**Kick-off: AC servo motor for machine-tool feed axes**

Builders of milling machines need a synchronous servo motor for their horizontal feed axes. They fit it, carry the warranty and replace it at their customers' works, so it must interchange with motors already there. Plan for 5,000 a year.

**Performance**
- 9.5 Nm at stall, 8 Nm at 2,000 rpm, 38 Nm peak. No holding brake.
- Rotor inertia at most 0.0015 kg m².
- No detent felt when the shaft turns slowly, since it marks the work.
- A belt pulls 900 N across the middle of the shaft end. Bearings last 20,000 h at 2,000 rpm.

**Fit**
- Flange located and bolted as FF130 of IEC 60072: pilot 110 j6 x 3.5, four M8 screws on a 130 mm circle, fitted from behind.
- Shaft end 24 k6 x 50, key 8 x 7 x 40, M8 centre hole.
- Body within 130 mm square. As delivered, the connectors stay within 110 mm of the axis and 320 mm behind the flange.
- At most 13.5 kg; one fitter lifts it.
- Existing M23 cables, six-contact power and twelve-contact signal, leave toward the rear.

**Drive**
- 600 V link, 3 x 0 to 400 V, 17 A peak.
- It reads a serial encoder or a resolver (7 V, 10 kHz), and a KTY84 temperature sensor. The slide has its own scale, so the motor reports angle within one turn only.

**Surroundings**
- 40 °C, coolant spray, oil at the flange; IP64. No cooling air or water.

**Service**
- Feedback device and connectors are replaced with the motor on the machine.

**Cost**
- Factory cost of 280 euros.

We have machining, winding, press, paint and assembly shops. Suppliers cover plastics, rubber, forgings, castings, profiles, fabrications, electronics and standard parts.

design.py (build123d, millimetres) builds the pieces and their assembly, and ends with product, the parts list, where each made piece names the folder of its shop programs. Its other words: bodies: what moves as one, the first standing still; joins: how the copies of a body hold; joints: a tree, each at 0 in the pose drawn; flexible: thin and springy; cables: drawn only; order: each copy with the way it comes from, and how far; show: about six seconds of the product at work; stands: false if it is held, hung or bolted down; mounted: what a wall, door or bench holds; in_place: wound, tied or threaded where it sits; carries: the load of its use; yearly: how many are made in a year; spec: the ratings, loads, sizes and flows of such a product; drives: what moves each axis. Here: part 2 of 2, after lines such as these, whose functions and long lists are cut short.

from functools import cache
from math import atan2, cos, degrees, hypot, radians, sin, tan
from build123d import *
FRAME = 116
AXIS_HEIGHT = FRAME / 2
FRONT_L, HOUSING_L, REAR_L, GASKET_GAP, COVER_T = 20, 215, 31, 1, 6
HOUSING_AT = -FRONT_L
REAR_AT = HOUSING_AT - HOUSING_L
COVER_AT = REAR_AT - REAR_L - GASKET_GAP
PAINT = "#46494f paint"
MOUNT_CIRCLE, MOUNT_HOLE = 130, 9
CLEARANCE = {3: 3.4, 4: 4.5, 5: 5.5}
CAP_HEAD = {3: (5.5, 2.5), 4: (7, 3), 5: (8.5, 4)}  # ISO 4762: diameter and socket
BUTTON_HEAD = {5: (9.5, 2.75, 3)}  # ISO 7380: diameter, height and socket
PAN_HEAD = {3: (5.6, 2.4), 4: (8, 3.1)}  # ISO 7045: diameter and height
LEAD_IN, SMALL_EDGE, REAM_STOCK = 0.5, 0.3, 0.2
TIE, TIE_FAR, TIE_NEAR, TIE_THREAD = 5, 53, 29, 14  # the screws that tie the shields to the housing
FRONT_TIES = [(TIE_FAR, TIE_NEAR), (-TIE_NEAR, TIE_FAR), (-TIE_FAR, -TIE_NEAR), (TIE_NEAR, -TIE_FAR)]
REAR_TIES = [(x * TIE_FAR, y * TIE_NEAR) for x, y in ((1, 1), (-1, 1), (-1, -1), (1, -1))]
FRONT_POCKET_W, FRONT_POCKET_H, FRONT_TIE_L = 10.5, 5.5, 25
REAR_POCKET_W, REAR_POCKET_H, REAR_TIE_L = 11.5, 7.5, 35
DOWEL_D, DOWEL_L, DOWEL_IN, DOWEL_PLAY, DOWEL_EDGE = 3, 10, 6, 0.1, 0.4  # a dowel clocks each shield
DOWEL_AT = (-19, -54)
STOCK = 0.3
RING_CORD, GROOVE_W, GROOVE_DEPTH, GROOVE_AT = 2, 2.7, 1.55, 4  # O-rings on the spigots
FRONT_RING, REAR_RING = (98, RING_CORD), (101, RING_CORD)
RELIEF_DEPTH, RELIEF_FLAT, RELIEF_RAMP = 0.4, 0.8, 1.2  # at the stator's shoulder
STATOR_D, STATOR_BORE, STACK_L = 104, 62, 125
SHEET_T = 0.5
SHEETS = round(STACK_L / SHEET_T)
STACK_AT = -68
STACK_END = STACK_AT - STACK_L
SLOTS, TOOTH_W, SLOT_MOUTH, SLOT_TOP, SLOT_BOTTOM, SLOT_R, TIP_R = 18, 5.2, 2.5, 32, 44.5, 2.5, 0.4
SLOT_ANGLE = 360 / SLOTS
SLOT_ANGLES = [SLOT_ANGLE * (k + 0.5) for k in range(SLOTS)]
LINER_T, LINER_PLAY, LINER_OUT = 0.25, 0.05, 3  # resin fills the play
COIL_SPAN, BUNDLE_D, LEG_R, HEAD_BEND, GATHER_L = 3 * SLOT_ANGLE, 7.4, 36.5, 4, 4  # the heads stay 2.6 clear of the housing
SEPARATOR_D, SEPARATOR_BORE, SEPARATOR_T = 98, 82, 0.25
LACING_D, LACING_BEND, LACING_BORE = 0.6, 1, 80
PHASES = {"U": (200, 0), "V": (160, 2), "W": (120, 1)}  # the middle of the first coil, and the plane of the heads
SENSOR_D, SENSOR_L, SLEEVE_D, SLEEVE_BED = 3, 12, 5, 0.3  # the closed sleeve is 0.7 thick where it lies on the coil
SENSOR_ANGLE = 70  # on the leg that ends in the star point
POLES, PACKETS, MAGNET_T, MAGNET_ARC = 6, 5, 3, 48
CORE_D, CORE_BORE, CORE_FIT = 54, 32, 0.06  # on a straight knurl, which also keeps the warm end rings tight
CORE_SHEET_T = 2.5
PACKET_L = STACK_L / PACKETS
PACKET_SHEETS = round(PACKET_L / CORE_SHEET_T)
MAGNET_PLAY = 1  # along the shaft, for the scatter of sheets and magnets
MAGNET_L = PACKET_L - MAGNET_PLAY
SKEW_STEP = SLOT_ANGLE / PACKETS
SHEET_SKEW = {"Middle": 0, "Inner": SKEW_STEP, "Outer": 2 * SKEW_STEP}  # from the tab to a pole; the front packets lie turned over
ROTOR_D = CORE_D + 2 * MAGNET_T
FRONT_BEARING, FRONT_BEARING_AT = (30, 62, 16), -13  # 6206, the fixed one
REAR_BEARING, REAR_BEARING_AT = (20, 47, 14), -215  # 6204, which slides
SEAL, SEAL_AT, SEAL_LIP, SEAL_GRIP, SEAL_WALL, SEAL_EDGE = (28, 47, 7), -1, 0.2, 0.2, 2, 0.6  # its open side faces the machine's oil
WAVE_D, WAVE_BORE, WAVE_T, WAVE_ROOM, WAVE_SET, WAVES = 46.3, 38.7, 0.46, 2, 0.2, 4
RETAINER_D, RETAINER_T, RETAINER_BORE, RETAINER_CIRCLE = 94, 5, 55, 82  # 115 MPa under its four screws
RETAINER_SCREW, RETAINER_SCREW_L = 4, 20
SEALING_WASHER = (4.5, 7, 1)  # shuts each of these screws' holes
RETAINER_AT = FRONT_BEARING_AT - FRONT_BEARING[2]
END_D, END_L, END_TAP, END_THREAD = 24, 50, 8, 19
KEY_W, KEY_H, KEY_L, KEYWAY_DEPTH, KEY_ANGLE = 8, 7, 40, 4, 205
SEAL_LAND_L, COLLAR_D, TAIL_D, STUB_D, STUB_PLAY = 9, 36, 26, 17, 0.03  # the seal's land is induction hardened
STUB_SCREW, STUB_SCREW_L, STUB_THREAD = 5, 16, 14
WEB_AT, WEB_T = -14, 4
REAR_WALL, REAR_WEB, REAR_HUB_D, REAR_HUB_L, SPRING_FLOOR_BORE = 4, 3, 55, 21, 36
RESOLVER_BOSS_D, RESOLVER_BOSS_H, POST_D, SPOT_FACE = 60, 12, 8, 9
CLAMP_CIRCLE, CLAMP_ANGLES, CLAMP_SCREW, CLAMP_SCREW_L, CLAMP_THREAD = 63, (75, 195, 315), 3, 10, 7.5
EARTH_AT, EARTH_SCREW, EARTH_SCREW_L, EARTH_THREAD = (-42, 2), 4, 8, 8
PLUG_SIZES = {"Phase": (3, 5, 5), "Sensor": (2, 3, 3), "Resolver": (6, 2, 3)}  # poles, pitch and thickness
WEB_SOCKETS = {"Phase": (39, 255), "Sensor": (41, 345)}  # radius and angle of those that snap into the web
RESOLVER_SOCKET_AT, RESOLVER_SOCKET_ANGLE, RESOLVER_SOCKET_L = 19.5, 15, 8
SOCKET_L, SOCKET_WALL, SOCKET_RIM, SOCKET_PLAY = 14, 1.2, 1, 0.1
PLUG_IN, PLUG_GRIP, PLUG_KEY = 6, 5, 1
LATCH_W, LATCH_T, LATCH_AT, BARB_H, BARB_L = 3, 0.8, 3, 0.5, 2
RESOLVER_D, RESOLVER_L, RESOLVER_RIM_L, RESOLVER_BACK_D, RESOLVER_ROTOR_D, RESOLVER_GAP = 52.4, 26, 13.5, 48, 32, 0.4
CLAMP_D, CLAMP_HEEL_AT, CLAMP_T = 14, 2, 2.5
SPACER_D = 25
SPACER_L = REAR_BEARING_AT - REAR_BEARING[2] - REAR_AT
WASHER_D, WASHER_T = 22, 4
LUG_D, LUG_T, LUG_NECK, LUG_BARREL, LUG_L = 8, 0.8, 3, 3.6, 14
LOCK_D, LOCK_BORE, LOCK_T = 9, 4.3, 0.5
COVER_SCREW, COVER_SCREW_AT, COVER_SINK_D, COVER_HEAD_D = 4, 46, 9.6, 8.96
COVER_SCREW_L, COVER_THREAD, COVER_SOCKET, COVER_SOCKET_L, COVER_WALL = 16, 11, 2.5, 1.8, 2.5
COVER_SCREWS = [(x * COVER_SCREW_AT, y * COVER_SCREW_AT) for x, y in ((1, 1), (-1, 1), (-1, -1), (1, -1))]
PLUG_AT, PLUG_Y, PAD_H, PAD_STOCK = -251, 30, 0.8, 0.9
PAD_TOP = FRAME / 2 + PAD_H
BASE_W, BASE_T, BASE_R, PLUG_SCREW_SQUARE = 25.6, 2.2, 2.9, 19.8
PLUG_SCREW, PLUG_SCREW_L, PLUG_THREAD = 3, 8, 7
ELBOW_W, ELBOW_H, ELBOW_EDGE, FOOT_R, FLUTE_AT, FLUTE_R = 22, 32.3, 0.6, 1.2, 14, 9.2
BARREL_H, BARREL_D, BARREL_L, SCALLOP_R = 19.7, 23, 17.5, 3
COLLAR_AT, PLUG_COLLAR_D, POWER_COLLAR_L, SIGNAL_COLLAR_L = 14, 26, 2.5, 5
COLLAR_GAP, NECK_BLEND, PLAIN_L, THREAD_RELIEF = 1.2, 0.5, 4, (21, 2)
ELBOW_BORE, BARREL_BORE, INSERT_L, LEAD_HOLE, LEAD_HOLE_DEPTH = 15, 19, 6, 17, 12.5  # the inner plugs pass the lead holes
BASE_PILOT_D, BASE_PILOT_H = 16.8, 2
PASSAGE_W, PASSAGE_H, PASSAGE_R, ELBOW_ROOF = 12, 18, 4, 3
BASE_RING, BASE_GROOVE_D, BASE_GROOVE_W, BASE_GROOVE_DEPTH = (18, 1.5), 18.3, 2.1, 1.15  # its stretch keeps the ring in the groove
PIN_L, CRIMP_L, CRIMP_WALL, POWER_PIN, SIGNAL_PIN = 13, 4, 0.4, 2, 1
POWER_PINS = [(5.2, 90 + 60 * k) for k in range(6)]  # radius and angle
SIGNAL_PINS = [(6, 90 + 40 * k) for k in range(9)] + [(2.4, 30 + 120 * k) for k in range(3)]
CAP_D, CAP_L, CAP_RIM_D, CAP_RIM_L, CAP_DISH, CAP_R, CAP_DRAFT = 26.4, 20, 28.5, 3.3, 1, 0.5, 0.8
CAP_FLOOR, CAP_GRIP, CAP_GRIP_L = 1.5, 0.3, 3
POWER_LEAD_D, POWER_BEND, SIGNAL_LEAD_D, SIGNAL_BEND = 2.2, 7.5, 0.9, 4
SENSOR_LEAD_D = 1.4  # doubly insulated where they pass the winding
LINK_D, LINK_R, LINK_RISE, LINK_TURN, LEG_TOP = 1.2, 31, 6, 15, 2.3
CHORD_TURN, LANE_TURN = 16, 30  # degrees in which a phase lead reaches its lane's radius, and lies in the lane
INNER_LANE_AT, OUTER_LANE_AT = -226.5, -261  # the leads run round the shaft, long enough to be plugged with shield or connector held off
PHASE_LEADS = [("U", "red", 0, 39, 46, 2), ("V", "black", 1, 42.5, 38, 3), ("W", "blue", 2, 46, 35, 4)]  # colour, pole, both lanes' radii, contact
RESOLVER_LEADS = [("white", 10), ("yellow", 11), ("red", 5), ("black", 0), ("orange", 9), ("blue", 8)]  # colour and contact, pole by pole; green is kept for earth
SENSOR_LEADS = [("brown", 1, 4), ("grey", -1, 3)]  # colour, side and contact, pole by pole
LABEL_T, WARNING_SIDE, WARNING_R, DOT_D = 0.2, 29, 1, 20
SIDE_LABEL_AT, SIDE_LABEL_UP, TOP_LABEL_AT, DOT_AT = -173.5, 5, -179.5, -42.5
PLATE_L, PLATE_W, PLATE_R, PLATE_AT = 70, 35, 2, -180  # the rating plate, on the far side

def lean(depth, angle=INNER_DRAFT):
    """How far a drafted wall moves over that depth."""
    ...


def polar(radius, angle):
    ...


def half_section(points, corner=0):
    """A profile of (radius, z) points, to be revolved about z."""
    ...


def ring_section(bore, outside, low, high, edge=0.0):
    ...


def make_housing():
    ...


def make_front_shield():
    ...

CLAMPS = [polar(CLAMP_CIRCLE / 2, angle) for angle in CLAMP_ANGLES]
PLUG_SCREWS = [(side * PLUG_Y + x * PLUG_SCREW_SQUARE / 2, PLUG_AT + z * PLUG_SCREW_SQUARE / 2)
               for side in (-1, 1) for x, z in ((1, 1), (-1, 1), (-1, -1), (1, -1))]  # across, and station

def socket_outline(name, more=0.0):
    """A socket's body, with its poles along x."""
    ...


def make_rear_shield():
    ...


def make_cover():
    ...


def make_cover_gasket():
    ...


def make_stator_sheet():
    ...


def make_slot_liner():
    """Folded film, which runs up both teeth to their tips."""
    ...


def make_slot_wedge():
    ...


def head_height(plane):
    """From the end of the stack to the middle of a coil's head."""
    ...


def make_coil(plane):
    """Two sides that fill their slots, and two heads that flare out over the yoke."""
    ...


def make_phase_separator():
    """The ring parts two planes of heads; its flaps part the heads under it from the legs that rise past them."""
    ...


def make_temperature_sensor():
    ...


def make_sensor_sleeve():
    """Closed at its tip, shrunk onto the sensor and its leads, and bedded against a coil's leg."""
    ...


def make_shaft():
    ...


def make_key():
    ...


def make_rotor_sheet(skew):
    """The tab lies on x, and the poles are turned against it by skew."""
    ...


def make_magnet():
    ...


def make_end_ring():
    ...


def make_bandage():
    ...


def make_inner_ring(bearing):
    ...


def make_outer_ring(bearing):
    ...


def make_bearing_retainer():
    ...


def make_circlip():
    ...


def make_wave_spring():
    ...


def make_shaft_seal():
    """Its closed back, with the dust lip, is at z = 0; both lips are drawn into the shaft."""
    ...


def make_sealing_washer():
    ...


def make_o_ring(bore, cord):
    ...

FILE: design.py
def make_resolver_stator():
    bore = RESOLVER_ROTOR_D + 2 * RESOLVER_GAP
    with BuildPart() as stator:
        revolve(ring_section(bore, RESOLVER_D, -RESOLVER_RIM_L, 0, SMALL_EDGE), Axis.Z)
        revolve(ring_section(bore, RESOLVER_BACK_D, -RESOLVER_L, -1), Axis.Z)
    return stator.part


def make_resolver_rotor():
    with BuildPart() as rotor:
        revolve(ring_section(STUB_D, RESOLVER_ROTOR_D, -RESOLVER_L, 0, SMALL_EDGE), Axis.Z)
    return rotor.part


def make_resolver_spacer():
    with BuildPart() as spacer:
        revolve(ring_section(STUB_D + STUB_PLAY, SPACER_D, 0, SPACER_L, SMALL_EDGE), Axis.Z)
    return spacer.part


def make_resolver_washer():
    with BuildPart() as washer:
        revolve(ring_section(CLEARANCE[STUB_SCREW], WASHER_D, 0, WASHER_T), Axis.Z)
    return washer.part


def make_resolver_clamp():
    """A lever: the heel stands on its post beyond the screw, so the lip always presses on the resolver's rim."""
    heel = RESOLVER_RIM_L - RESOLVER_BOSS_H
    with BuildPart() as clamp:
        revolve(ring_section(CLEARANCE[CLAMP_SCREW], CLAMP_D, 0, heel + CLAMP_T), Axis.Z)
        with Locations((CLAMP_HEEL_AT, 0, 0)):
            Box(CLAMP_D, CLAMP_D, heel, align=(Align.MAX, Align.CENTER, Align.MIN), mode=Mode.SUBTRACT)
    return clamp.part


def make_earth_lug():
    with BuildPart() as lug:
        with BuildSketch():
            Circle(LUG_D / 2)
            Rectangle(LUG_L, LUG_NECK, align=(Align.MIN, Align.CENTER))
        extrude(amount=LUG_T)
        with BuildSketch(Plane.YZ.offset(LUG_L)):
            with Locations((0, LUG_BARREL / 2)):
                Circle(LUG_BARREL / 2)
        extrude(amount=-LUG_L / 2)
        Hole(LOCK_BORE / 2)
    return lug.part


def make_lock_washer():
    with BuildPart() as washer:
        revolve(ring_section(LOCK_BORE, LOCK_D, 0, LOCK_T), Axis.Z)
    return washer.part


# ---------------------------------------------------------------- Connectors, caps and labels

def make_receptacle(collar_l):
    """The elbow stands on z = 0, and its barrel, threaded M23 x 1, points to -x."""
    mouth = COLLAR_AT + collar_l + BARREL_L
    across = Plane((0, 0, BARREL_H), x_dir=(0, 1, 0), z_dir=(-1, 0, 0))
    with BuildPart() as neck:
        with BuildSketch():
            Rectangle(ELBOW_W, 2 * FLUTE_AT)
            with GridLocations(2 * FLUTE_AT, 2 * FLUTE_AT, 2, 2):
                Circle(FLUTE_R, mode=Mode.SUBTRACT)
        extrude(amount=2 * BARREL_H)
        with BuildSketch(across):
            Circle(BARREL_D / 2)
        extrude(amount=COLLAR_AT)
        fillet([e for e in neck.edges(Select.NEW) if e.center().X < 0], NECK_BLEND)
        with Locations((0, 0, BASE_T + FOOT_R)):
            Box(COLLAR_AT, ELBOW_W, ELBOW_H - ELBOW_EDGE - BASE_T - FOOT_R, align=(Align.MAX, Align.CENTER, Align.MIN), mode=Mode.INTERSECT)
    with BuildPart() as shell:
        with BuildSketch():
            RectangleRounded(BASE_W, BASE_W, BASE_R)
        extrude(amount=BASE_T)
        chamfer(shell.edges().group_by(Axis.Z)[-1], SMALL_EDGE)
        with BuildSketch():
            Rectangle(ELBOW_W, ELBOW_W)
            with GridLocations(2 * FLUTE_AT, 2 * FLUTE_AT, 2, 2):
                Circle(FLUTE_R, mode=Mode.SUBTRACT)
        extrude(amount=ELBOW_H)
        feet = [e for e in shell.edges().filter_by_position(Axis.Z, BASE_T, BASE_T).filter_by(GeomType.LINE) if e.length < ELBOW_W / 2]
        fillet(feet, FOOT_R)
        chamfer(shell.edges().group_by(Axis.Z)[-1], ELBOW_EDGE)
        add(neck.part)
        with BuildSketch(across.offset(COLLAR_AT)):
            Circle(BARREL_D / 2)
        extrude(amount=mouth - COLLAR_AT)
        chamfer(shell.edges().group_by(Axis.X)[0], LEAD_IN)
        with BuildSketch(across.offset(COLLAR_AT)):
            Circle(PLUG_COLLAR_D / 2)
        extrude(amount=collar_l - COLLAR_GAP)
        fillet([e for e in shell.edges().filter_by(GeomType.CIRCLE) if abs(e.radius - PLUG_COLLAR_D / 2) < 0.01], LEAD_IN)
        # A plain band, then the thread's relief
        with BuildSketch(across.offset(COLLAR_AT + collar_l + PLAIN_L)):
            Circle(PLUG_COLLAR_D / 2)
            Circle(THREAD_RELIEF[0] / 2, mode=Mode.SUBTRACT)
        extrude(amount=THREAD_RELIEF[1], mode=Mode.SUBTRACT)
        # Scallops let two of the screws pass the neck
        with BuildSketch(Plane.XY.offset(BASE_T + 2)):
            with Locations((-PLUG_SCREW_SQUARE / 2, 0)), GridLocations(0, PLUG_SCREW_SQUARE + 2 * SCALLOP_R, 1, 2):
                SlotCenterToCenter(2 * SCALLOP_R, 2 * SCALLOP_R, rotation=90)
        extrude(amount=ELBOW_H, mode=Mode.SUBTRACT)
        with BuildSketch(across):
            RectangleRounded(PASSAGE_W, PASSAGE_H, PASSAGE_R)
        extrude(amount=mouth, mode=Mode.SUBTRACT)
        with BuildSketch(across.offset(COLLAR_AT)):
            Circle(BARREL_BORE / 2)
        extrude(amount=mouth, mode=Mode.SUBTRACT)
        Cylinder(ELBOW_BORE / 2, ELBOW_H - ELBOW_ROOF, align=(Align.CENTER, Align.CENTER, Align.MIN), mode=Mode.SUBTRACT)
        revolve(ring_section(ELBOW_BORE, BASE_PILOT_D, -BASE_PILOT_H, 0), Axis.Z)
        chamfer(shell.edges().group_by(Axis.Z)[0], SMALL_EDGE)
        revolve(ring_section(BASE_GROOVE_D, BASE_GROOVE_D + 2 * BASE_GROOVE_W, 0, BASE_GROOVE_DEPTH), Axis.Z, mode=Mode.SUBTRACT)
        with GridLocations(PLUG_SCREW_SQUARE, PLUG_SCREW_SQUARE, 2, 2):
            Cylinder(CLEARANCE[PLUG_SCREW] / 2, 2 * BASE_T, mode=Mode.SUBTRACT)
    return shell.part


def make_insert(pins, pin_d):
    with BuildPart() as insert:
        with BuildSketch():
            Circle(BARREL_BORE / 2)
            with Locations(*[polar(*pin) for pin in pins]):
                Circle(pin_d / 2, mode=Mode.SUBTRACT)
        extrude(amount=INSERT_L)
    return insert.part


def make_contact(pin_d):
    with BuildPart() as contact:
        Cylinder(pin_d / 2, PIN_L, align=(Align.CENTER, Align.CENTER, Align.MIN))
        fillet(contact.edges().group_by(Axis.Z)[-1], 0.4 * pin_d)
        Cylinder(pin_d / 2 + CRIMP_WALL, CRIMP_L, align=(Align.CENTER, Align.CENTER, Align.MAX))
    return contact.part


def plug_outline(name, more=0.0):
    """One corner is cut off, so that it fits one way only."""
    poles, pitch, thickness = PLUG_SIZES[name]
    with BuildSketch() as outline:
        Rectangle(poles * pitch + 2 * more, thickness + 2 * more)
        chamfer(outline.vertices().group_by(Axis.Y)[0].sort_by(Axis.X)[0], PLUG_KEY)
    return outline.sketch


def barb(face, root, way):
    """Half a latch, on the side y = face: its ramp runs from z = root along way."""
    with BuildPart() as tooth:
        with BuildSketch(Plane.YZ):
            Polygon((face, root), (face + way * BARB_H, root), (face, root + way * BARB_L), align=None)
        extrude(amount=LATCH_W / 2, both=True)
    return tooth.part


def make_socket(name):
    side = PLUG_SIZES[name][2] / 2 + SOCKET_WALL
    with BuildPart() as socket:
        extrude(socket_outline(name), amount=-SOCKET_L if name in WEB_SOCKETS else -RESOLVER_SOCKET_L - 2)
        extrude(plug_outline(name, SOCKET_PLAY / 2), amount=-PLUG_IN, dir=(0, 0, 1), mode=Mode.SUBTRACT)
        add(barb(side, -LATCH_AT, 1))
        if name in WEB_SOCKETS:
            # A rim before the web, and two sprung barbs behind it
            with BuildSketch(Plane.XY.offset(-SOCKET_L)):
                add(socket_outline(name, SOCKET_RIM))
            extrude(amount=-SOCKET_RIM)
            for turn in (0, 180):
                add(barb(side, STOCK + REAR_WEB - SOCKET_L, 1), rotation=(0, 0, turn))
        else:
            with Locations((0, 0, -RESOLVER_SOCKET_L - RESOLVER_BACK_D / 2)):
                Cylinder(RESOLVER_BACK_D / 2, RESOLVER_L, rotation=(90, 0, 0), mode=Mode.SUBTRACT)
    return socket.part


def make_plug(name):
    """Its latch hooks behind the barb on the socket."""
    top = PLUG_SIZES[name][2] / 2
    arm = top + SOCKET_WALL + BARB_H + SOCKET_PLAY / 2
    with BuildPart() as plug:
        with BuildSketch(Plane.XY.offset(-PLUG_IN)):
            add(plug_outline(name))
        extrude(amount=PLUG_IN + PLUG_GRIP)
        chamfer(plug.edges().group_by(Axis.Z)[0], SMALL_EDGE)
        with BuildSketch(Plane.YZ):
            Polygon((top, PLUG_GRIP - 1), (arm, PLUG_GRIP - 1), (arm, -LATCH_AT - BARB_L), (arm + LATCH_T, -LATCH_AT - BARB_L),
                    (arm + LATCH_T, PLUG_GRIP), (top, PLUG_GRIP), align=None)
        extrude(amount=LATCH_W / 2, both=True)
        add(barb(arm, -LATCH_AT, -1))
    return plug.part


def make_shipping_cap():
    """Its mouth is at z = 0; it grips the crests of the M23 thread."""
    dish, rim_from = CAP_L - CAP_DISH, CAP_L - CAP_RIM_L
    floor, grip, wall, rim = dish - CAP_FLOOR, (BARREL_D - CAP_GRIP) / 2, CAP_D / 2, CAP_RIM_D / 2
    with BuildPart() as cap:
        with BuildSketch(Plane.XZ) as section:
            Polygon((grip + lean(floor - CAP_GRIP_L, 2 * CAP_DRAFT), 0), (wall - lean(rim_from, CAP_DRAFT), 0), (wall, rim_from), (rim, rim_from),
                    (rim - lean(CAP_RIM_L), CAP_L), (grip + CAP_R, CAP_L), (grip, dish), (0, dish),
                    (0, floor), (grip, floor), (grip, floor - CAP_GRIP_L), align=None)
            fillet(section.vertices().filter_by_position(Axis.Y, rim_from, CAP_L).filter_by_position(Axis.X, grip - CAP_R, rim, inclusive=(True, False)), CAP_R)
            fillet(section.vertices().group_by(Axis.Y)[0].sort_by(Axis.X)[-1], CAP_R)
        revolve(axis=Axis.Z)
    return cap.part


def make_warning_label():
    with BuildPart() as label:
        with BuildSketch() as triangle:
            RegularPolygon(WARNING_SIDE / 3 ** 0.5, 3, rotation=-90)
            fillet(triangle.vertices(), WARNING_R)
        extrude(amount=LABEL_T)
    return label.part


def make_red_dot():
    with BuildPart() as dot:
        Cylinder(DOT_D / 2, LABEL_T, align=(Align.CENTER, Align.CENTER, Align.MIN))
    return dot.part


def make_rating_plate():
    with BuildPart() as plate:
        with BuildSketch():
            RectangleRounded(PLATE_L, PLATE_W, PLATE_R)
        extrude(amount=LABEL_T)
    return plate.part


# ---------------------------------------------------------------- Standard fasteners

def shank_section(d, length):
    return half_section([(0, 0), (d / 2, 0), (d / 2, 0.12 * d - length), (0.38 * d, -length), (0, -length)])


def make_cap_screw(d, length):
    head, socket = CAP_HEAD[d]
    with BuildPart() as screw:
        Cylinder(head / 2, d, align=(Align.CENTER, Align.CENTER, Align.MIN))
        chamfer(screw.edges().group_by(Axis.Z)[-1], d / 10)
        revolve(shank_section(d, length), Axis.Z)
        with BuildSketch(Plane.XY.offset(d)):
            RegularPolygon(socket / 2, 6, major_radius=False)
        extrude(amount=-0.55 * d, mode=Mode.SUBTRACT)
    return screw.part


def make_button_screw(d, length):
    head, height, socket = BUTTON_HEAD[d]
    with BuildPart() as screw:
        Cylinder(head / 2, height, align=(Align.CENTER, Align.CENTER, Align.MIN))
        fillet(screw.edges().group_by(Axis.Z)[-1], 0.85 * height)
        revolve(shank_section(d, length), Axis.Z)
        with BuildSketch(Plane.XY.offset(height)):
            RegularPolygon(socket / 2, 6, major_radius=False)
        extrude(amount=-0.6 * height, mode=Mode.SUBTRACT)
    return screw.part


def make_pan_screw(d, length):
    head, height = PAN_HEAD[d]
    with BuildPart() as screw:
        Cylinder(head / 2, height, align=(Align.CENTER, Align.CENTER, Align.MIN))
        fillet(screw.edges().group_by(Axis.Z)[-1], 0.55 * height)
        revolve(shank_section(d, length), Axis.Z)
        with BuildSketch(Plane.XY.offset(height)):
            Rectangle(d, d / 5)
            Rectangle(d / 5, d)
        extrude(amount=-0.6 * height, mode=Mode.SUBTRACT)
    return screw.part


def make_countersunk_screw(d, length):
    with BuildPart() as screw:
        revolve(half_section([(0, 0), (COVER_HEAD_D / 2, 0), (0, -COVER_HEAD_D / 2)]), Axis.Z)
        revolve(shank_section(d, length), Axis.Z)
        with BuildSketch():
            RegularPolygon(COVER_SOCKET / 2, 6, major_radius=False)
        extrude(amount=-COVER_SOCKET_L, mode=Mode.SUBTRACT)
    return screw.part


def make_dowel(d, length):
    with BuildPart() as dowel:
        Cylinder(d / 2, length, align=(Align.CENTER, Align.CENTER, Align.MIN))
        chamfer(dowel.edges().filter_by(GeomType.CIRCLE), DOWEL_EDGE)
    return dowel.part


# ---------------------------------------------------------------- Places

MOTOR = Plane((0, 0, AXIS_HEIGHT), x_dir=(0, 1, 0), z_dir=(1, 0, 0)).location


def at(station, turn=0, x=0, y=0):
    """On the shaft's axis or beside it, facing the drive end."""
    return MOTOR * Location((x, y, station), (0, 0, turn))


def back(station, turn=0, x=0, y=0):
    """The same, facing the cover."""
    return at(station, turn, x, y) * Location((0, 0, 0), (180, 0, 0))


def plug_base(side):
    return Location((PLUG_AT, side * PLUG_Y, AXIS_HEIGHT + PAD_TOP))


def in_barrel(side, collar_l, x=0, y=0):
    """At the root of a connector's barrel, facing its mouth."""
    return back(PLUG_AT - COLLAR_AT - collar_l, 0, side * PLUG_Y + x, PAD_TOP + BARREL_H + y)


def socket_mouth(name):
    """Facing the plug."""
    if name in WEB_SOCKETS:
        radius, angle = WEB_SOCKETS[name]
        return back(REAR_AT + STOCK - SOCKET_L, angle + 90, *polar(radius, angle))
    mouth = Plane((RESOLVER_BACK_D / 2 + RESOLVER_SOCKET_L, 0, 0), x_dir=(0, -1, 0), z_dir=(1, 0, 0))
    return at(REAR_AT - RESOLVER_SOCKET_AT, RESOLVER_SOCKET_ANGLE) * mouth.location


def packet_side(packet):
    """How many packets it lies behind the middle one."""
    return packet - PACKETS // 2


def sheet_places(kind):
    """Of the rotor sheets of one kind, from the front."""
    places = []
    for packet in range(PACKETS):
        if abs(packet_side(packet)) * SKEW_STEP == SHEET_SKEW[kind]:
            fronts = [STACK_AT - packet * PACKET_L - k * CORE_SHEET_T for k in range(PACKET_SHEETS)]
            places += [back(front, KEY_ANGLE) if packet_side(packet) < 0 else at(front - CORE_SHEET_T, KEY_ANGLE) for front in fronts]
    return places


def pole_angle(packet, pole):
    return KEY_ANGLE + packet_side(packet) * SKEW_STEP + 360 / POLES * pole


def magnet_places(first_pole):
    return [at(STACK_AT - (packet + 1) * PACKET_L + MAGNET_PLAY / 2, pole_angle(packet, pole) - MAGNET_ARC / 2)
            for packet in range(PACKETS) for pole in range(first_pole, POLES, 2)]


def coil_angles(phase):
    return [PHASES[phase][0] + 120 * k for k in range(3)]


STACK_MIDDLE = STACK_AT - STACK_L / 2
POWER, SIGNAL = -1, 1  # the side on which each connector stands
SEPARATORS = [face(STACK_MIDDLE + way * (STACK_L / 2 + head_height(PHASES[phase][1] + 0.5) - SEPARATOR_T / 2), PHASES[phase][0])
              for phase in "UW" for face, way in ((at, 1), (back, -1))]
SENSOR_AT = STACK_END - LINER_OUT - GATHER_L - 1
SENSOR_R = LEG_R - (SLEEVE_D + BUNDLE_D) / 2 + SLEEVE_BED
SENSOR_PLACE = at(SENSOR_AT, SENSOR_ANGLE, *polar(SENSOR_R, SENSOR_ANGLE))
POST_TOP = REAR_AT - RESOLVER_BOSS_H

if __name__ == "__main__":
    stator_sheet, magnet = make_stator_sheet(), make_magnet()
    rotor_sheet = {kind: make_rotor_sheet(skew) for kind, skew in SHEET_SKEW.items()}
    liner, wedge, separator = make_slot_liner(), make_slot_wedge(), make_phase_separator()
    coil = {phase: make_coil(plane) for phase, (_, plane) in PHASES.items()}
    end_ring, clamp, cap, warning = make_end_ring(), make_resolver_clamp(), make_shipping_cap(), make_warning_label()
    dowel, sealing_washer = make_dowel(DOWEL_D, DOWEL_L), make_sealing_washer()
    front_tie, rear_tie = make_cap_screw(TIE, FRONT_TIE_L), make_cap_screw(TIE, REAR_TIE_L)
    retainer_screw, clamp_screw = make_cap_screw(RETAINER_SCREW, RETAINER_SCREW_L), make_cap_screw(CLAMP_SCREW, CLAMP_SCREW_L)
    cover_screw, plug_screw = make_countersunk_screw(COVER_SCREW, COVER_SCREW_L), make_pan_screw(PLUG_SCREW, PLUG_SCREW_L)
    base_ring, power_pin, signal_pin = make_o_ring(*BASE_RING), make_contact(POWER_PIN), make_contact(SIGNAL_PIN)
    assembly = Compound(children=[
        at(HOUSING_AT) * make_housing(),  # Housing-1
        at(0) * make_front_shield(),  # Front shield-1
        at(REAR_AT) * make_rear_shield(),  # Rear shield-1
        at(COVER_AT) * make_cover(),  # Cover-1
        at(COVER_AT) * make_cover_gasket(),  # Cover gasket-1
        *[at(-FRONT_POCKET_H, 0, *place) * front_tie for place in FRONT_TIES],  # Front shield screw
        *[back(REAR_AT - REAR_L + REAR_POCKET_H, 0, *place) * rear_tie for place in REAR_TIES],  # Rear shield screw
        *[back(COVER_AT - COVER_T + (COVER_SINK_D - COVER_HEAD_D) / 2, 0, *place) * cover_screw for place in COVER_SCREWS],  # Cover screw
        at(HOUSING_AT - DOWEL_IN, 0, *DOWEL_AT) * dowel,  # Dowel-1
        back(REAR_AT + DOWEL_IN, 0, *DOWEL_AT) * dowel,  # Dowel-2
        at(HOUSING_AT - GROOVE_AT) * make_o_ring(*FRONT_RING),  # Front O-ring-1
        at(REAR_AT + GROOVE_AT) * make_o_ring(*REAR_RING),  # Rear O-ring-1
        *[at(STACK_AT - (k + 1) * SHEET_T) * stator_sheet for k in range(SHEETS)],  # Stator sheet
        *[at(STACK_MIDDLE, angle) * liner for angle in SLOT_ANGLES],  # Slot liner
        *[at(STACK_MIDDLE, angle) * wedge for angle in SLOT_ANGLES],  # Slot wedge
        *[at(STACK_MIDDLE, angle) * coil["U"] for angle in coil_angles("U")],  # Coil U
        *[at(STACK_MIDDLE, angle) * coil["V"] for angle in coil_angles("V")],  # Coil V
        *[at(STACK_MIDDLE, angle) * coil["W"] for angle in coil_angles("W")],  # Coil W
        *[place * separator for place in SEPARATORS],  # Phase separator
        SENSOR_PLACE * make_temperature_sensor(),  # Temperature sensor-1
        SENSOR_PLACE * make_sensor_sleeve(),  # Sensor sleeve-1
        at(0, KEY_ANGLE) * make_shaft(),  # Shaft-1
        at(END_L / 2, KEY_ANGLE) * Location((END_D / 2 - KEYWAY_DEPTH, 0, 0), (0, 90, 0)) * make_key(),  # Key-1
        *[place * rotor_sheet["Outer"] for place in sheet_places("Outer")],  # Outer rotor sheet
        *[place * rotor_sheet["Inner"] for place in sheet_places("Inner")],  # Inner rotor sheet
        *[place * rotor_sheet["Middle"] for place in sheet_places("Middle")],  # Middle rotor sheet
        *[place * magnet for place in magnet_places(0)],  # North magnet
        *[place * magnet for place in magnet_places(1)],  # South magnet
        at(STACK_AT) * end_ring,  # End ring-1
        back(STACK_END) * end_ring,  # End ring-2
        at(STACK_AT) * make_bandage(),  # Bandage-1
        at(RETAINER_AT) * make_inner_ring(FRONT_BEARING),  # Front bearing inner ring-1
        at(RETAINER_AT) * make_outer_ring(FRONT_BEARING),  # Front bearing outer ring-1
        at(REAR_BEARING_AT - REAR_BEARING[2]) * make_inner_ring(REAR_BEARING),  # Rear bearing inner ring-1
        at(REAR_BEARING_AT - REAR_BEARING[2]) * make_outer_ring(REAR_BEARING),  # Rear bearing outer ring-1
        at(FRONT_BEARING_AT) * make_circlip(),  # Circlip-1
        at(RETAINER_AT - RETAINER_T) * make_bearing_retainer(),  # Bearing retainer-1

        *[at(WEB_AT, 0, *polar(RETAINER_CIRCLE / 2, 90 * k)) * sealing_washer for k in range(4)],  # Sealing washer
        *[at(WEB_AT + SEALING_WASHER[2], 0, *polar(RETAINER_CIRCLE / 2, 90 * k)) * retainer_screw for k in range(4)],  # Retainer screw
        at(SEAL_AT - SEAL[2]) * make_shaft_seal(),  # Shaft seal-1
        at(REAR_AT + SPACER_L - WAVE_ROOM) * make_wave_spring(),  # Wave spring-1
        socket_mouth("Phase") * make_socket("Phase"),  # Phase socket-1
        socket_mouth("Phase") * make_plug("Phase"),  # Phase plug-1
        socket_mouth("Sensor") * make_socket("Sensor"),  # Sensor socket-1
        socket_mouth("Sensor") * make_plug("Sensor"),  # Sensor plug-1
        socket_mouth("Resolver") * make_socket("Resolver"),  # Resolver socket-1
        socket_mouth("Resolver") * make_plug("Resolver"),  # Resolver plug-1
        at(REAR_AT) * make_resolver_spacer(),  # Resolver spacer-1
        at(REAR_AT) * make_resolver_rotor(),  # Resolver rotor-1
        at(REAR_AT) * make_resolver_stator(),  # Resolver stator-1
        back(REAR_AT - RESOLVER_L) * make_resolver_washer(),  # Resolver washer-1
        back(REAR_AT - RESOLVER_L - WASHER_T) * make_button_screw(STUB_SCREW, STUB_SCREW_L),  # Resolver screw-1
        *[back(POST_TOP, angle, *place) * clamp for angle, place in zip(CLAMP_ANGLES, CLAMPS)],  # Resolver clamp
        *[back(REAR_AT - RESOLVER_RIM_L - CLAMP_T, 0, *place) * clamp_screw for place in CLAMPS],  # Clamp screw
        back(POST_TOP, 90, *EARTH_AT) * make_earth_lug(),  # Earth lug-1
        back(POST_TOP - LUG_T, 0, *EARTH_AT) * make_lock_washer(),  # Lock washer-1
        back(POST_TOP - LUG_T - LOCK_T, 0, *EARTH_AT) * make_pan_screw(EARTH_SCREW, EARTH_SCREW_L),  # Earth screw-1
        plug_base(POWER) * make_receptacle(POWER_COLLAR_L),  # Power connector-1
        in_barrel(POWER, POWER_COLLAR_L + CRIMP_L) * make_insert([(r, -a) for r, a in POWER_PINS], POWER_PIN),  # Power insert-1
        *[in_barrel(POWER, POWER_COLLAR_L + CRIMP_L, *polar(*pin)) * power_pin for pin in POWER_PINS],  # Power contact
        plug_base(SIGNAL) * make_receptacle(SIGNAL_COLLAR_L),  # Signal connector-1
        in_barrel(SIGNAL, SIGNAL_COLLAR_L + CRIMP_L) * make_insert([(r, -a) for r, a in SIGNAL_PINS], SIGNAL_PIN),  # Signal insert-1
        *[in_barrel(SIGNAL, SIGNAL_COLLAR_L + CRIMP_L, *polar(*pin)) * signal_pin for pin in SIGNAL_PINS],  # Signal contact
        *[plug_base(side) * Location((0, 0, BASE_GROOVE_DEPTH / 2)) * base_ring for side in (POWER, SIGNAL)],  # Connector O-ring
        *[Location((station, across, AXIS_HEIGHT + PAD_TOP + BASE_T)) * plug_screw for across, station in PLUG_SCREWS],  # Connector screw
        in_barrel(POWER, POWER_COLLAR_L) * cap,  # Shipping cap-1
        in_barrel(SIGNAL, SIGNAL_COLLAR_L) * cap,  # Shipping cap-2
        Location((SIDE_LABEL_AT, -FRAME / 2, AXIS_HEIGHT + SIDE_LABEL_UP), (90, 0, 0)) * warning,  # Warning label-1
        Location((TOP_LABEL_AT, 0, FRAME)) * warning,  # Warning label-2
        Location((DOT_AT, 0, FRAME)) * make_red_dot(),  # Red dot-1
        Location((PLATE_AT, FRAME / 2, AXIS_HEIGHT), (-90, 0, 0)) * make_rating_plate(),  # Rating plate-1
    ])


# ---------------------------------------------------------------- The product

def copies(piece, count):
    return [f"{piece}-{k + 1}" for k in range(count)]


def made(folder, material, finish, **more):
    return {"folder": folder, "material": material, "finish": finish, **more}


def put(names, way, travel):
    return {"put": [names] if isinstance(names, str) else names, "from": list(way), "travel": travel}


def put_together(group, steps, way, travel):
    return [{"group": group, "steps": steps}, put(f"@{group}", way, travel)]


FRONT, REAR, UP, DOWN = (1, 0, 0), (-1, 0, 0), (0, 0, 1), (0, 0, -1)
STATOR_SHEETS, LINERS, WEDGES = copies("Stator sheet", SHEETS), copies("Slot liner", SLOTS), copies("Slot wedge", SLOTS)
OUTER_SHEETS, INNER_SHEETS = copies("Outer rotor sheet", 2 * PACKET_SHEETS), copies("Inner rotor sheet", 2 * PACKET_SHEETS)
ROTOR_PACKETS = [OUTER_SHEETS[:PACKET_SHEETS], INNER_SHEETS[:PACKET_SHEETS], copies("Middle rotor sheet", PACKET_SHEETS),
                 INNER_SHEETS[PACKET_SHEETS:], OUTER_SHEETS[PACKET_SHEETS:]]
ROTOR_SHEETS = [sheet for packet in ROTOR_PACKETS for sheet in packet]
MAGNETS = {f"{('North', 'South')[pole % 2]} magnet-{(packet * POLES + pole) // 2 + 1}": (packet, pole) for packet in range(PACKETS) for pole in range(POLES)}
POWER_PLUG = ["Power connector-1", "Power insert-1", *copies("Power contact", len(POWER_PINS))]
SIGNAL_PLUG = ["Signal connector-1", "Signal insert-1", *copies("Signal contact", len(SIGNAL_PINS))]
POWER_NAME = "M23 angled power receptacle, 6 crimp pins, 630 V 28 A"
SIGNAL_NAME = "M23 angled signal receptacle, 12 crimp pins, 160 V 7 A"
RESOLVER_NAME = "frameless two-pole resolver, size 21, 7 V 10 kHz, ratio 0.5, with a keyed 6-pole socket"
FRONT_BEARING_NAME = "ball bearing 6206-2Z/C3, 30 x 62 x 16, polyurea grease for 150 C"
REAR_BEARING_NAME = "ball bearing 6204-2Z/C3, 20 x 47 x 14, polyurea grease for 150 C"
SENSOR_NAME = "KTY84-130 winding temperature sensor in a closed double shrink sleeve, 175 C, reinforced insulation for 6 kV"
COIL = {"bought": "enamelled copper wire 0.75 mm, class 200, 62 turns, resin impregnated", "material": "copper", "finish": "copper", "grams": 108}
STATOR_STEEL = "electrical steel M400-50A"  # fully processed, sold with a weldable C-5 insulating film on both faces
SHEET_STEEL = "steel DC01"  # the rotor's flux is steady, so it does for electrical steel there
LAMINATE = "PPSU"


def magnet_piece(outside):
    return {"bought": f"neodymium arc magnet N35UH, R{CORE_D / 2:g} x R{ROTOR_D / 2:g} x {MAGNET_L:g}, {MAGNET_ARC} degrees, magnetised radially, {outside} pole outside",
            "material": "neodymium", "finish": "nickel", "grams": 12.9}


def housed_contacts(name, grams):
    return {"bought": name, "material": "PPS-GF40", "finish": "white plastic", "grams": grams}


def radial(angle):
    return (0, *polar(1, angle))


def spot(across, up, station):
    return (station, across, AXIS_HEIGHT + up)


def leg_top(phase, angle):
    """Where a wire leaves a coil's rear head."""
    return spot(*polar(LEG_R, angle), STACK_END - head_height(PHASES[phase][1]) - LEG_TOP)


def wire(d, colour, *points):
    return {"d": d, "finish": f"{colour} plastic", "through": [["frame", list(place), list(way)] for place, way in points]}


def link(phase, start, end, end_phase=None):
    """A sleeved wire from one coil's leg, round the inside of the heads, to another's."""
    first, last, way = leg_top(phase, start), leg_top(end_phase or phase, end), 1 if end > start else -1
    station = min(first[0], last[0]) - LINK_RISE
    turns = [start + way * LINK_TURN, end - way * LINK_TURN]
    return wire(LINK_D, "white", (first, REAR), *[(spot(*polar(LINK_R, a), station), radial(a + 90 * way)) for a in turns], (last, FRONT))


def to_contact(side, collar_l, pin, bend):
    """Up through the elbow, round its bend and into a contact's crimp."""
    across, up = polar(*pin)
    station, height = PLUG_AT - 1 + 0.7 * up, PAD_TOP + BARREL_H + up
    across += side * PLUG_Y
    return [(spot(across, PAD_TOP - LEAD_HOLE_DEPTH / 2, station), UP), (spot(across, height - bend, station), UP),
            (spot(across, height, station - bend), REAR), (spot(across, height, PLUG_AT - COLLAR_AT - collar_l), REAR)]


def terminal(name, number, end):
    """Where a lead leaves the back of a socket (end -1) or of its plug (end 1), and the way from socket to plug."""
    poles, pitch, _ = PLUG_SIZES[name]
    place = Plane(socket_mouth(name))
    return tuple(place.from_local_coords(((number - (poles - 1) / 2) * pitch, 0, PLUG_GRIP if end > 0 else -SOCKET_L - SOCKET_RIM))), tuple(place.z_dir)


def terminal_angle(name, number):
    (_, across, height), _ = terminal(name, number, 1)
    return degrees(atan2(height - AXIS_HEIGHT, across)) % 360


def lane(radius, station, start, end):
    """Round the shaft, from one angle to another."""
    steps, way = int(abs(end - start) // 45) + 1, 1 if end > start else -1
    return [(spot(*polar(radius, angle), station), radial(angle + 90 * way)) for angle in (start + (end - start) * k / steps for k in range(steps + 1))]


def bend_toward(end, radius, angle, station, way):
    """Where a lead that stands upright at end has bent into a chord toward its lane."""
    x, y = polar(radius, angle)
    heading = degrees(atan2(y + AXIS_HEIGHT - end[2], x - end[1]))
    across, up = polar(abs(station - end[0]), heading)
    return (station, end[1] + across, end[2] + up), radial(heading if way > 0 else heading + 180)


def phase_leads(phase, colour, number, inner_lane, outer_lane, pin):
    """From the winding to the socket, and from the plug to the power connector."""
    first, turn = PHASES[phase][0] - COIL_SPAN / 2, terminal_angle("Phase", number)
    start, socket, plug = leg_top(phase, first), terminal("Phase", number, -1), terminal("Phase", number, 1)
    rise = [((INNER_LANE_AT + POWER_BEND, *start[1:]), REAR)] if start[0] > INNER_LANE_AT + POWER_BEND else []
    station = INNER_LANE_AT if rise else start[0] - POWER_BEND
    return [wire(POWER_LEAD_D, colour, (start, REAR), *rise, bend_toward(start, inner_lane, first + LANE_TURN, station, 1),
                 *lane(inner_lane, INNER_LANE_AT, first + CHORD_TURN + LANE_TURN, turn - LANE_TURN), bend_toward(socket[0], inner_lane, turn - CHORD_TURN, INNER_LANE_AT, -1), socket),
            wire(POWER_LEAD_D, colour, plug, bend_toward(plug[0], outer_lane, turn - CHORD_TURN, OUTER_LANE_AT, 1),
                 *lane(outer_lane, OUTER_LANE_AT, turn - LANE_TURN, 165), *to_contact(POWER, POWER_COLLAR_L, POWER_PINS[pin], POWER_BEND))]


def earth_lead():
    station = POST_TOP - LUG_BARREL / 2
    return wire(POWER_LEAD_D, "green", (spot(EARTH_AT[0], EARTH_AT[1] + LUG_L, station), UP), (spot(EARTH_AT[0], EARTH_AT[1] + LUG_L + 4, station), UP),
                *to_contact(POWER, POWER_COLLAR_L, POWER_PINS[0], POWER_BEND))


def resolver_lead(number, colour, pin):
    (station, across, height), way = start = terminal("Resolver", number, 1)
    bend = SIGNAL_BEND + number * SIGNAL_LEAD_D
    return wire(SIGNAL_LEAD_D, colour, start, ((station, across + 0.75 * bend, height + bend), UP), *to_contact(SIGNAL, SIGNAL_COLLAR_L, SIGNAL_PINS[pin], SIGNAL_BEND))


def sensor_leads(number, colour, side, pin):
    """From the sensor, over the coils' links, to the socket, and from the plug to the signal connector."""
    turn, radius = terminal_angle("Sensor", number) - 360, WEB_SOCKETS["Sensor"][0]
    start = spot(*polar(SENSOR_R + side * SENSOR_LEAD_D / 2, SENSOR_ANGLE), SENSOR_AT - SENSOR_L)
    over = SENSOR_ANGLE - 10
    return [wire(SENSOR_LEAD_D, colour, (start, REAR), ((INNER_LANE_AT + 1, *start[1:]), REAR),
                 (spot(*polar(SENSOR_R + 2 + side, over), INNER_LANE_AT - 4), radial(over - 90)),
                 *lane(radius + side, INNER_LANE_AT - 1.5, over - 40, turn + 10), terminal("Sensor", number, -1)),
            wire(SIGNAL_LEAD_D, colour, terminal("Sensor", number, 1), *lane(radius + side, OUTER_LANE_AT, turn + 10, 25),
                 *to_contact(SIGNAL, SIGNAL_COLLAR_L, SIGNAL_PINS[pin], SIGNAL_BEND))]


def lacing(way, angle, lower, upper):
    """A tie of polyester cord round the two heads that cross at that angle, and round both separators."""
    low = head_height(lower) - BUNDLE_D / 2 - LACING_D
    high = max(head_height(upper) + BUNDLE_D / 2, head_height(1.5)) + LACING_D
    inner, outer, bend = LACING_BORE / 2, SEPARATOR_D / 2 + LACING_D, LACING_BEND
    loop = [(inner + bend, low, 1, 0), (outer - bend, low, 1, 0), (outer, low + bend, 0, 1), (outer, high - bend, 0, 1),
            (outer - bend, high, -1, 0), (inner + bend, high, -1, 0), (inner, high - bend, 0, -1), (inner, low + bend, 0, -1)]
    return {"d": LACING_D, "finish": "white fabric", "through": [
        ["frame", list(spot(*polar(r, angle), STACK_MIDDLE + way * (STACK_L / 2 + h))), [way * along, *polar(out, angle)]] for r, h, out, along in loop + loop[:1]]}


def last_leg(phase):
    return (coil_angles(phase)[-1] + COIL_SPAN / 2) % 360


def slot_number(angle):
    return round(angle % 360 / SLOT_ANGLE + 0.5)


def wind(phase):
    """The inserter pushes a phase's six wedges into the slots in the same stroke that draws its coils in."""
    wedges = [WEDGES[slot_number(angle + way * COIL_SPAN / 2) - 1] for angle in coil_angles(phase) for way in (1, -1)]
    return [put(wedges, REAR, 165), {"put": copies(f"Coil {phase}", 3), "in_place": "wound"}]


product = {
    "name": "AC servo motor",
    "yearly": 5000,
    "pieces": {
        "Housing": made("housing", "aluminium 6063-T6", PAINT),
        "Front shield": made("front_shield", "aluminium A380", PAINT),
        "Rear shield": made("rear_shield", "aluminium A380", PAINT),
        "Cover": made("cover", "aluminium A380", PAINT),
        "Cover gasket": made("cover_gasket", "foam", "black rubber"),
        "Stator sheet": made("stator_sheet", STATOR_STEEL, "steel"),
        "Slot liner": made("slot_liner", LAMINATE, "#efe9d6 plastic"),
        "Slot wedge": made("slot_wedge", LAMINATE, "#efe9d6 plastic"),
        "Phase separator": made("phase_separator", LAMINATE, "#efe9d6 plastic"),
        "Shaft": made("shaft", "steel C45", "steel"),
        **{f"{kind} rotor sheet": made(f"{kind.lower()}_rotor_sheet", SHEET_STEEL, "steel") for kind in SHEET_SKEW},
        "End ring": made("end_ring", "aluminium 6061-T6", "aluminium"),
        "Bearing retainer": made("bearing_retainer", "mild steel S235", "zinc steel"),
        "Resolver spacer": made("resolver_spacer", "free-cutting steel 11SMnPb30", "steel"),
        "Resolver washer": made("resolver_washer", "mild steel S235", "zinc steel"),
        "Shipping cap": made("shipping_cap", "LDPE", "#d9dce2 plastic"),
        "Warning label": made("warning_label", "PET", "#f2b705 plastic"),
        "Red dot": made("red_dot", "PET", "#c8404a plastic"),
        "Rating plate": made("rating_plate", "PET", "#b8babd plastic"),
        "Coil U": COIL, "Coil V": COIL, "Coil W": COIL,
        "Temperature sensor": {"bought": SENSOR_NAME, "material": "glass", "finish": "black plastic", "grams": 0.3},
        "Sensor sleeve": {"bought": SENSOR_NAME, "material": "PVDF", "finish": "white plastic", "grams": 0.3},
        "North magnet": magnet_piece("north"), "South magnet": magnet_piece("south"),
        "Bandage": {"bought": "glass fibre banding tape, epoxy impregnated", "material": "glass fibre", "finish": "#c9b96a plastic", "grams": 18},
        "Front bearing inner ring": {"bought": FRONT_BEARING_NAME, "material": "bearing steel 100Cr6", "finish": "steel", "grams": 60},
        "Front bearing outer ring": {"bought": FRONT_BEARING_NAME, "material": "bearing steel 100Cr6", "finish": "steel", "grams": 140},
        "Rear bearing inner ring": {"bought": REAR_BEARING_NAME, "material": "bearing steel 100Cr6", "finish": "steel", "grams": 32},
        "Rear bearing outer ring": {"bought": REAR_BEARING_NAME, "material": "bearing steel 100Cr6", "finish": "steel", "grams": 74},
        "Circlip": {"bought": "circlip DIN 471 30 x 1.5", "material": "spring steel", "finish": "blackened steel", "grams": 3.3, "flexible": True},
        "Wave spring": {"bought": "bearing preload wave spring for a 47 bore, free height 3.8, 130 N at 2 mm", "material": "spring steel", "finish": "blackened steel", "grams": 2, "flexible": True},
        "Shaft seal": {"bought": "radial shaft seal DIN 3760 AS 28 x 47 x 7, greased between its lips", "material": "rubber FKM", "finish": "#4a2c22 rubber", "grams": 12},
        "Front O-ring": {"bought": f"ORING {FRONT_RING[0]:g}x{RING_CORD}", "material": "rubber FKM"},
        "Rear O-ring": {"bought": f"ORING {REAR_RING[0]:g}x{RING_CORD}", "material": "rubber FKM"},
        "Connector O-ring": {"bought": f"ORING {BASE_RING[0]}x{BASE_RING[1]}", "material": "rubber FKM"},
        "Sealing washer": {"bought": "bonded sealing washer 4.5 x 7 x 1, steel, with an FKM lip that holds it on its screw", "material": "steel", "finish": "zinc steel", "grams": 0.2},
        "Phase socket": housed_contacts("keyed snap-in crimp socket, 3 poles, pitch 5, 630 V 20 A, 150 C", 3.5),
        "Phase plug": housed_contacts("keyed latching crimp plug, 3 poles, pitch 5, 630 V 20 A, 150 C", 2),
        "Sensor socket": housed_contacts("keyed snap-in crimp socket, 2 poles, pitch 3, 250 V 3 A, 150 C", 1),
        "Sensor plug": housed_contacts("keyed latching crimp plug, 2 poles, pitch 3, 250 V 3 A, 150 C", 0.5),
        "Resolver socket": housed_contacts(RESOLVER_NAME, 0.8),
        "Resolver plug": housed_contacts("keyed latching crimp plug, 6 poles, pitch 2, 100 V 2 A, 150 C", 0.8),
        "Key": {"bought": "parallel key DIN 6885 A 8 x 7 x 40", "material": "steel C45", "finish": "steel", "grams": 17},
        "Resolver stator": {"bought": RESOLVER_NAME, "material": "steel", "finish": "steel", "grams": 150},
        "Resolver rotor": {"bought": RESOLVER_NAME, "material": "steel", "finish": "copper", "grams": 75},
        "Resolver clamp": {"bought": "stepped synchro clamp 14 x 4 for M3", "material": "stainless steel 303", "finish": "stainless steel", "grams": 3.4},
        "Earth lug": {"bought": "ring terminal DIN 46234 4-1.5", "material": "copper", "finish": "tin", "grams": 1},
        "Lock washer": {"bought": f"DIN137 M{EARTH_SCREW}"},
        "Power connector": {"bought": POWER_NAME, "material": "zinc", "finish": PAINT, "grams": 70},
        "Power insert": {"bought": POWER_NAME, "material": "PA6-GF30 V0", "finish": "black plastic", "grams": 3},
        "Power contact": {"bought": POWER_NAME, "material": "brass", "finish": "gold", "grams": 0.6},
        "Signal connector": {"bought": SIGNAL_NAME, "material": "zinc", "finish": PAINT, "grams": 74},
        "Signal insert": {"bought": SIGNAL_NAME, "material": "PA6-GF30 V0", "finish": "black plastic", "grams": 3},
        "Signal contact": {"bought": SIGNAL_NAME, "material": "brass", "finish": "gold", "grams": 0.2},
        "Front shield screw": {"bought": f"ISO4762 M{TIE}x{FRONT_TIE_L}", "finish": PAINT},
        "Rear shield screw": {"bought": f"ISO4762 M{TIE}x{REAR_TIE_L}", "finish": PAINT},
        "Cover screw": {"bought": f"ISO10642 M{COVER_SCREW}x{COVER_SCREW_L}", "finish": PAINT},
        "Connector screw": {"bought": f"ISO7045 M{PLUG_SCREW}x{PLUG_SCREW_L}", "finish": PAINT},
        "Retainer screw": {"bought": f"ISO4762 M{RETAINER_SCREW}x{RETAINER_SCREW_L}", "finish": "zinc steel"},
        "Resolver screw": {"bought": f"ISO7380 M{STUB_SCREW}x{STUB_SCREW_L}"},
        "Clamp screw": {"bought": f"ISO4762 M{CLAMP_SCREW}x{CLAMP_SCREW_L}"},
        "Earth screw": {"bought": f"ISO7045 M{EARTH_SCREW}x{EARTH_SCREW_L}"},
        "Dowel": {"bought": f"ISO2338 {DOWEL_D}x{DOWEL_L}"},
    },
    "bodies": {
        "frame": ["Housing-1"],
        "rotor": ["Shaft-1", "Key-1", *ROTOR_SHEETS, *MAGNETS, *copies("End ring", 2), "Bandage-1", "Front bearing inner ring-1", "Rear bearing inner ring-1",
                  "Circlip-1", "Resolver spacer-1", "Resolver rotor-1", "Resolver washer-1", "Resolver screw-1"],
    },
    "joins": [
        *[[*pair, "weld"] for pair in zip(STATOR_SHEETS, STATOR_SHEETS[1:])],  # laser seams, sunk in the six grooves
        *[[sheet, "Housing-1", "press"] for sheet in STATOR_SHEETS[round((RELIEF_FLAT + RELIEF_RAMP) / SHEET_T):]],  # shrunk in, past the relief
        *[[*pair, "glue"] for packet in ROTOR_PACKETS for pair in zip(packet, packet[1:])],  # stacked on pins and bonded
        *[[sheet, "Shaft-1", "press"] for sheet in ROTOR_SHEETS],
        *[[name, STATOR_SHEETS[0], "glue"] for name in LINERS],
        *[[f"Coil {phase}-{k + 1}", f"{piece}-{slot_number(angle + way * COIL_SPAN / 2)}", "glue"]
          for phase in PHASES for k, angle in enumerate(coil_angles(phase)) for way in (1, -1) for piece in ("Slot liner", "Slot wedge")],
        ["Sensor sleeve-1", "Coil V-3", "glue"],
        *[[name, ROTOR_PACKETS[packet][PACKET_SHEETS // 2], "glue"] for name, (packet, _) in MAGNETS.items()],
        *[["Bandage-1", name, "glue"] for name in (*MAGNETS, *copies("End ring", 2))],
        *[[name, "Shaft-1", "press"] for name in ("End ring-1", "End ring-2", "Front bearing inner ring-1", "Rear bearing inner ring-1", "Key-1")],
        ["Circlip-1", "Shaft-1", "snap"],
        *[[f"{name} socket-1", "Rear shield-1", "snap"] for name in WEB_SOCKETS],
        *[[f"{name} plug-1", f"{name} socket-1", "snap"] for name in PLUG_SIZES],
        ["Cover gasket-1", "Cover-1", "glue"],  # self-adhesive
        ["Resolver screw-1", "Shaft-1", "glue"],
        ["Shaft seal-1", "Front shield-1", "press"],
        *[[name, "Housing-1", "press"] for name in copies("Dowel", 2)],
        ["Shipping cap-1", "Power connector-1", "press"], ["Shipping cap-2", "Signal connector-1", "press"],
        *[[name, "Housing-1", "glue"] for name in ("Warning label-1", "Warning label-2", "Red dot-1", "Rating plate-1")],
    ],
    "joints": [{"name": "shaft", "type": "hinge", "on": "frame", "moves": "rotor", "at": [0, 0, AXIS_HEIGHT], "axis": [1, 0, 0]}],
    "drives": [{"joint": "shaft", "by": ["Coil U-1", "North magnet-1"], "rated": 8, "peak": 38, "speed": 12000, "brake": False}],
    # Power: the drive's inverter (600 V link, 3 x 0 to 400 V; 3.8 A rated, 17 A peak) feeds U, V and W through three 28 A contacts of the
    #   power connector and the 20 A phase plug. Three coils in series make a phase, and the phases meet in a star. The earth contact goes
    #   to the rear shield, with no plug between.
    # Resolver: the drive gives 7 V, 10 kHz, 50 mA on one pair of the signal connector, and reads sine and cosine on two more, through the resolver plug.
    # Temperature: the drive's 2 mA input reads the KTY84 on a fourth pair, through the sensor plug, and trips at 155 C.
    # There is no brake, fan or board; fuses, current limit, stop button and safe torque-off belong to the drive's cabinet.
    "cables": [
        *[cable for lead in PHASE_LEADS for cable in phase_leads(*lead)], earth_lead(),
        *[link(phase, angle + COIL_SPAN / 2, angle + 120 - COIL_SPAN / 2) for phase in PHASES for angle in coil_angles(phase)[:2]],
        *[link(phase, last_leg(phase), last_leg("V"), "V") for phase in "UW"],
        *[resolver_lead(k, *lead) for k, lead in enumerate(RESOLVER_LEADS)],
        *[cable for k, lead in enumerate(SENSOR_LEADS) for cable in sensor_leads(k, *lead)],
        *[lacing(way, angle + SLOT_ANGLE, *sorted(PHASES[p][1] for p in pair)) for pair in ("WV", "VU", "UW") for angle in coil_angles(pair[0]) for way in (1, -1)],
    ],
    "order": [
        {"group": "stator", "steps": [
            {"put": STATOR_SHEETS[:1]},
            *[put(sheet, REAR, 5) for sheet in STATOR_SHEETS[1:]],
            put(LINERS, REAR, 140),
            *wind("U"),
            put("Phase separator-1", FRONT, 20), put("Phase separator-2", REAR, 20),
            *wind("W"),
            put("Phase separator-3", FRONT, 20), put("Phase separator-4", REAR, 20),
            *wind("V"),
            put(["Temperature sensor-1", "Sensor sleeve-1"], REAR, 30),
        ]},
        # The bearing and its retainer go into the shield on the bench, in plain view
        {"group": "drive end", "steps": [
            {"put": ["Front shield-1"]},
            put(["Front bearing inner ring-1", "Front bearing outer ring-1"], REAR, 25),
            put("Bearing retainer-1", REAR, 10),
            *[step for screw, washer in zip(copies("Retainer screw", 4), copies("Sealing washer", 4))
              for step in put_together(f"sealed {screw.lower()}", [{"put": [screw]}, put(washer, REAR, 25)], FRONT, 45)],
            put("Front O-ring-1", REAR, 15),
        ]},
        {"group": "rotor", "steps": [
            {"put": ["Shaft-1"]},
            put("End ring-1", REAR, 200),
            *[step for k, packet in enumerate(ROTOR_PACKETS)
              for step in put_together(f"packet {k + 1}", [{"put": packet[:1]}, *[put(sheet, REAR, 5) for sheet in packet[1:]]], REAR, 195)],
            put("End ring-2", REAR, 70),
            *[put(name, radial(pole_angle(*place)), 15) for name, place in MAGNETS.items()],
            {"put": ["Bandage-1"], "in_place": "wound"},
            put(["Rear bearing inner ring-1", "Rear bearing outer ring-1"], REAR, 50),
            put("@drive end", FRONT, 90),  # pressed on by the inner ring, through the seal's seat
            put("Circlip-1", FRONT, 70),
        ]},
        {"put": ["Housing-1"]},
        put("@stator", REAR, 205),  # into the warmed housing, clocked by a fixture
        put("Dowel-1", FRONT, 15), put("Dowel-2", REAR, 15),
        put("@rotor", FRONT, 250),
        put(copies("Front shield screw", 4), FRONT, 35),
        {"group": "rear end", "steps": [{"put": ["Rear shield-1"]}, put(["Phase socket-1", "Sensor socket-1"], FRONT, 40),
                                        put("Rear O-ring-1", FRONT, 25), put("Wave spring-1", FRONT, 25)]},
        put("@rear end", REAR, 50),
        put(copies("Rear shield screw", 4), REAR, 45),
        put("Shaft seal-1", FRONT, 60),
        put("Resolver spacer-1", REAR, 40),
        put(["Resolver rotor-1", "Resolver stator-1", "Resolver socket-1"], REAR, 35),
        put("Resolver washer-1", REAR, 10),
        put("Resolver screw-1", REAR, 25),
        put(copies("Resolver clamp", 3), REAR, 25),
        put(copies("Clamp screw", 3), REAR, 30),
        put("Earth lug-1", REAR, 25), put("Lock washer-1", REAR, 25), put("Earth screw-1", REAR, 30),
        *put_together("power connector", [{"put": POWER_PLUG}, put("Connector O-ring-1", DOWN, 5)], UP, 20),
        *put_together("signal connector", [{"put": SIGNAL_PLUG}, put("Connector O-ring-2", DOWN, 5)], UP, 20),
        put(copies("Connector screw", 8), UP, 12),
        {"put": ["Resolver plug-1"], "path": [[0, *polar(PLUG_IN + 1, RESOLVER_SOCKET_ANGLE)], [-25, 0, 0]]},
        put(["Phase plug-1", "Sensor plug-1"], REAR, 30),
        *put_together("cover", [{"put": ["Cover-1"]}, put("Cover gasket-1", FRONT, 10)], REAR, 25),
        put(copies("Cover screw", 4), REAR, 20),
        put("Key-1", radial(KEY_ANGLE), 10),
        put(copies("Shipping cap", 2), REAR, 25),
        put("Warning label-1", (0, -1, 0), 10), put(["Warning label-2", "Red dot-1"], UP, 10), put("Rating plate-1", (0, 1, 0), 10),
    ],
    "show": [{"move": {"shaft": 90}, "seconds": 1}, {"move": {"shaft": 1170}, "seconds": 3, "steady": True}, {"move": {"shaft": 720}, "seconds": 2}],
    "carries": [{"on": ["Shaft-1"], "newtons": 900}],  # a belt's pull on the shaft end
    "stands": False,  # in use; it lies on its flat side only in store
    "mounted": ["Front shield-1"],  # bolted on by its flange
    "spec": {"grams": 11200, "volts": 400, "ip": 64, "mates": [["Front shield-1", f"PCD {MOUNT_CIRCLE}"], ["Shaft-1", f"M{END_TAP}"]],
             "loads": [{"joint": "shaft", "newton_metres": 38}, {"on": "Shaft-1", "newtons": 900, "way": [0, 0, -1], "at": [END_L / 2, 0, AXIS_HEIGHT + END_D / 2]}]},
}
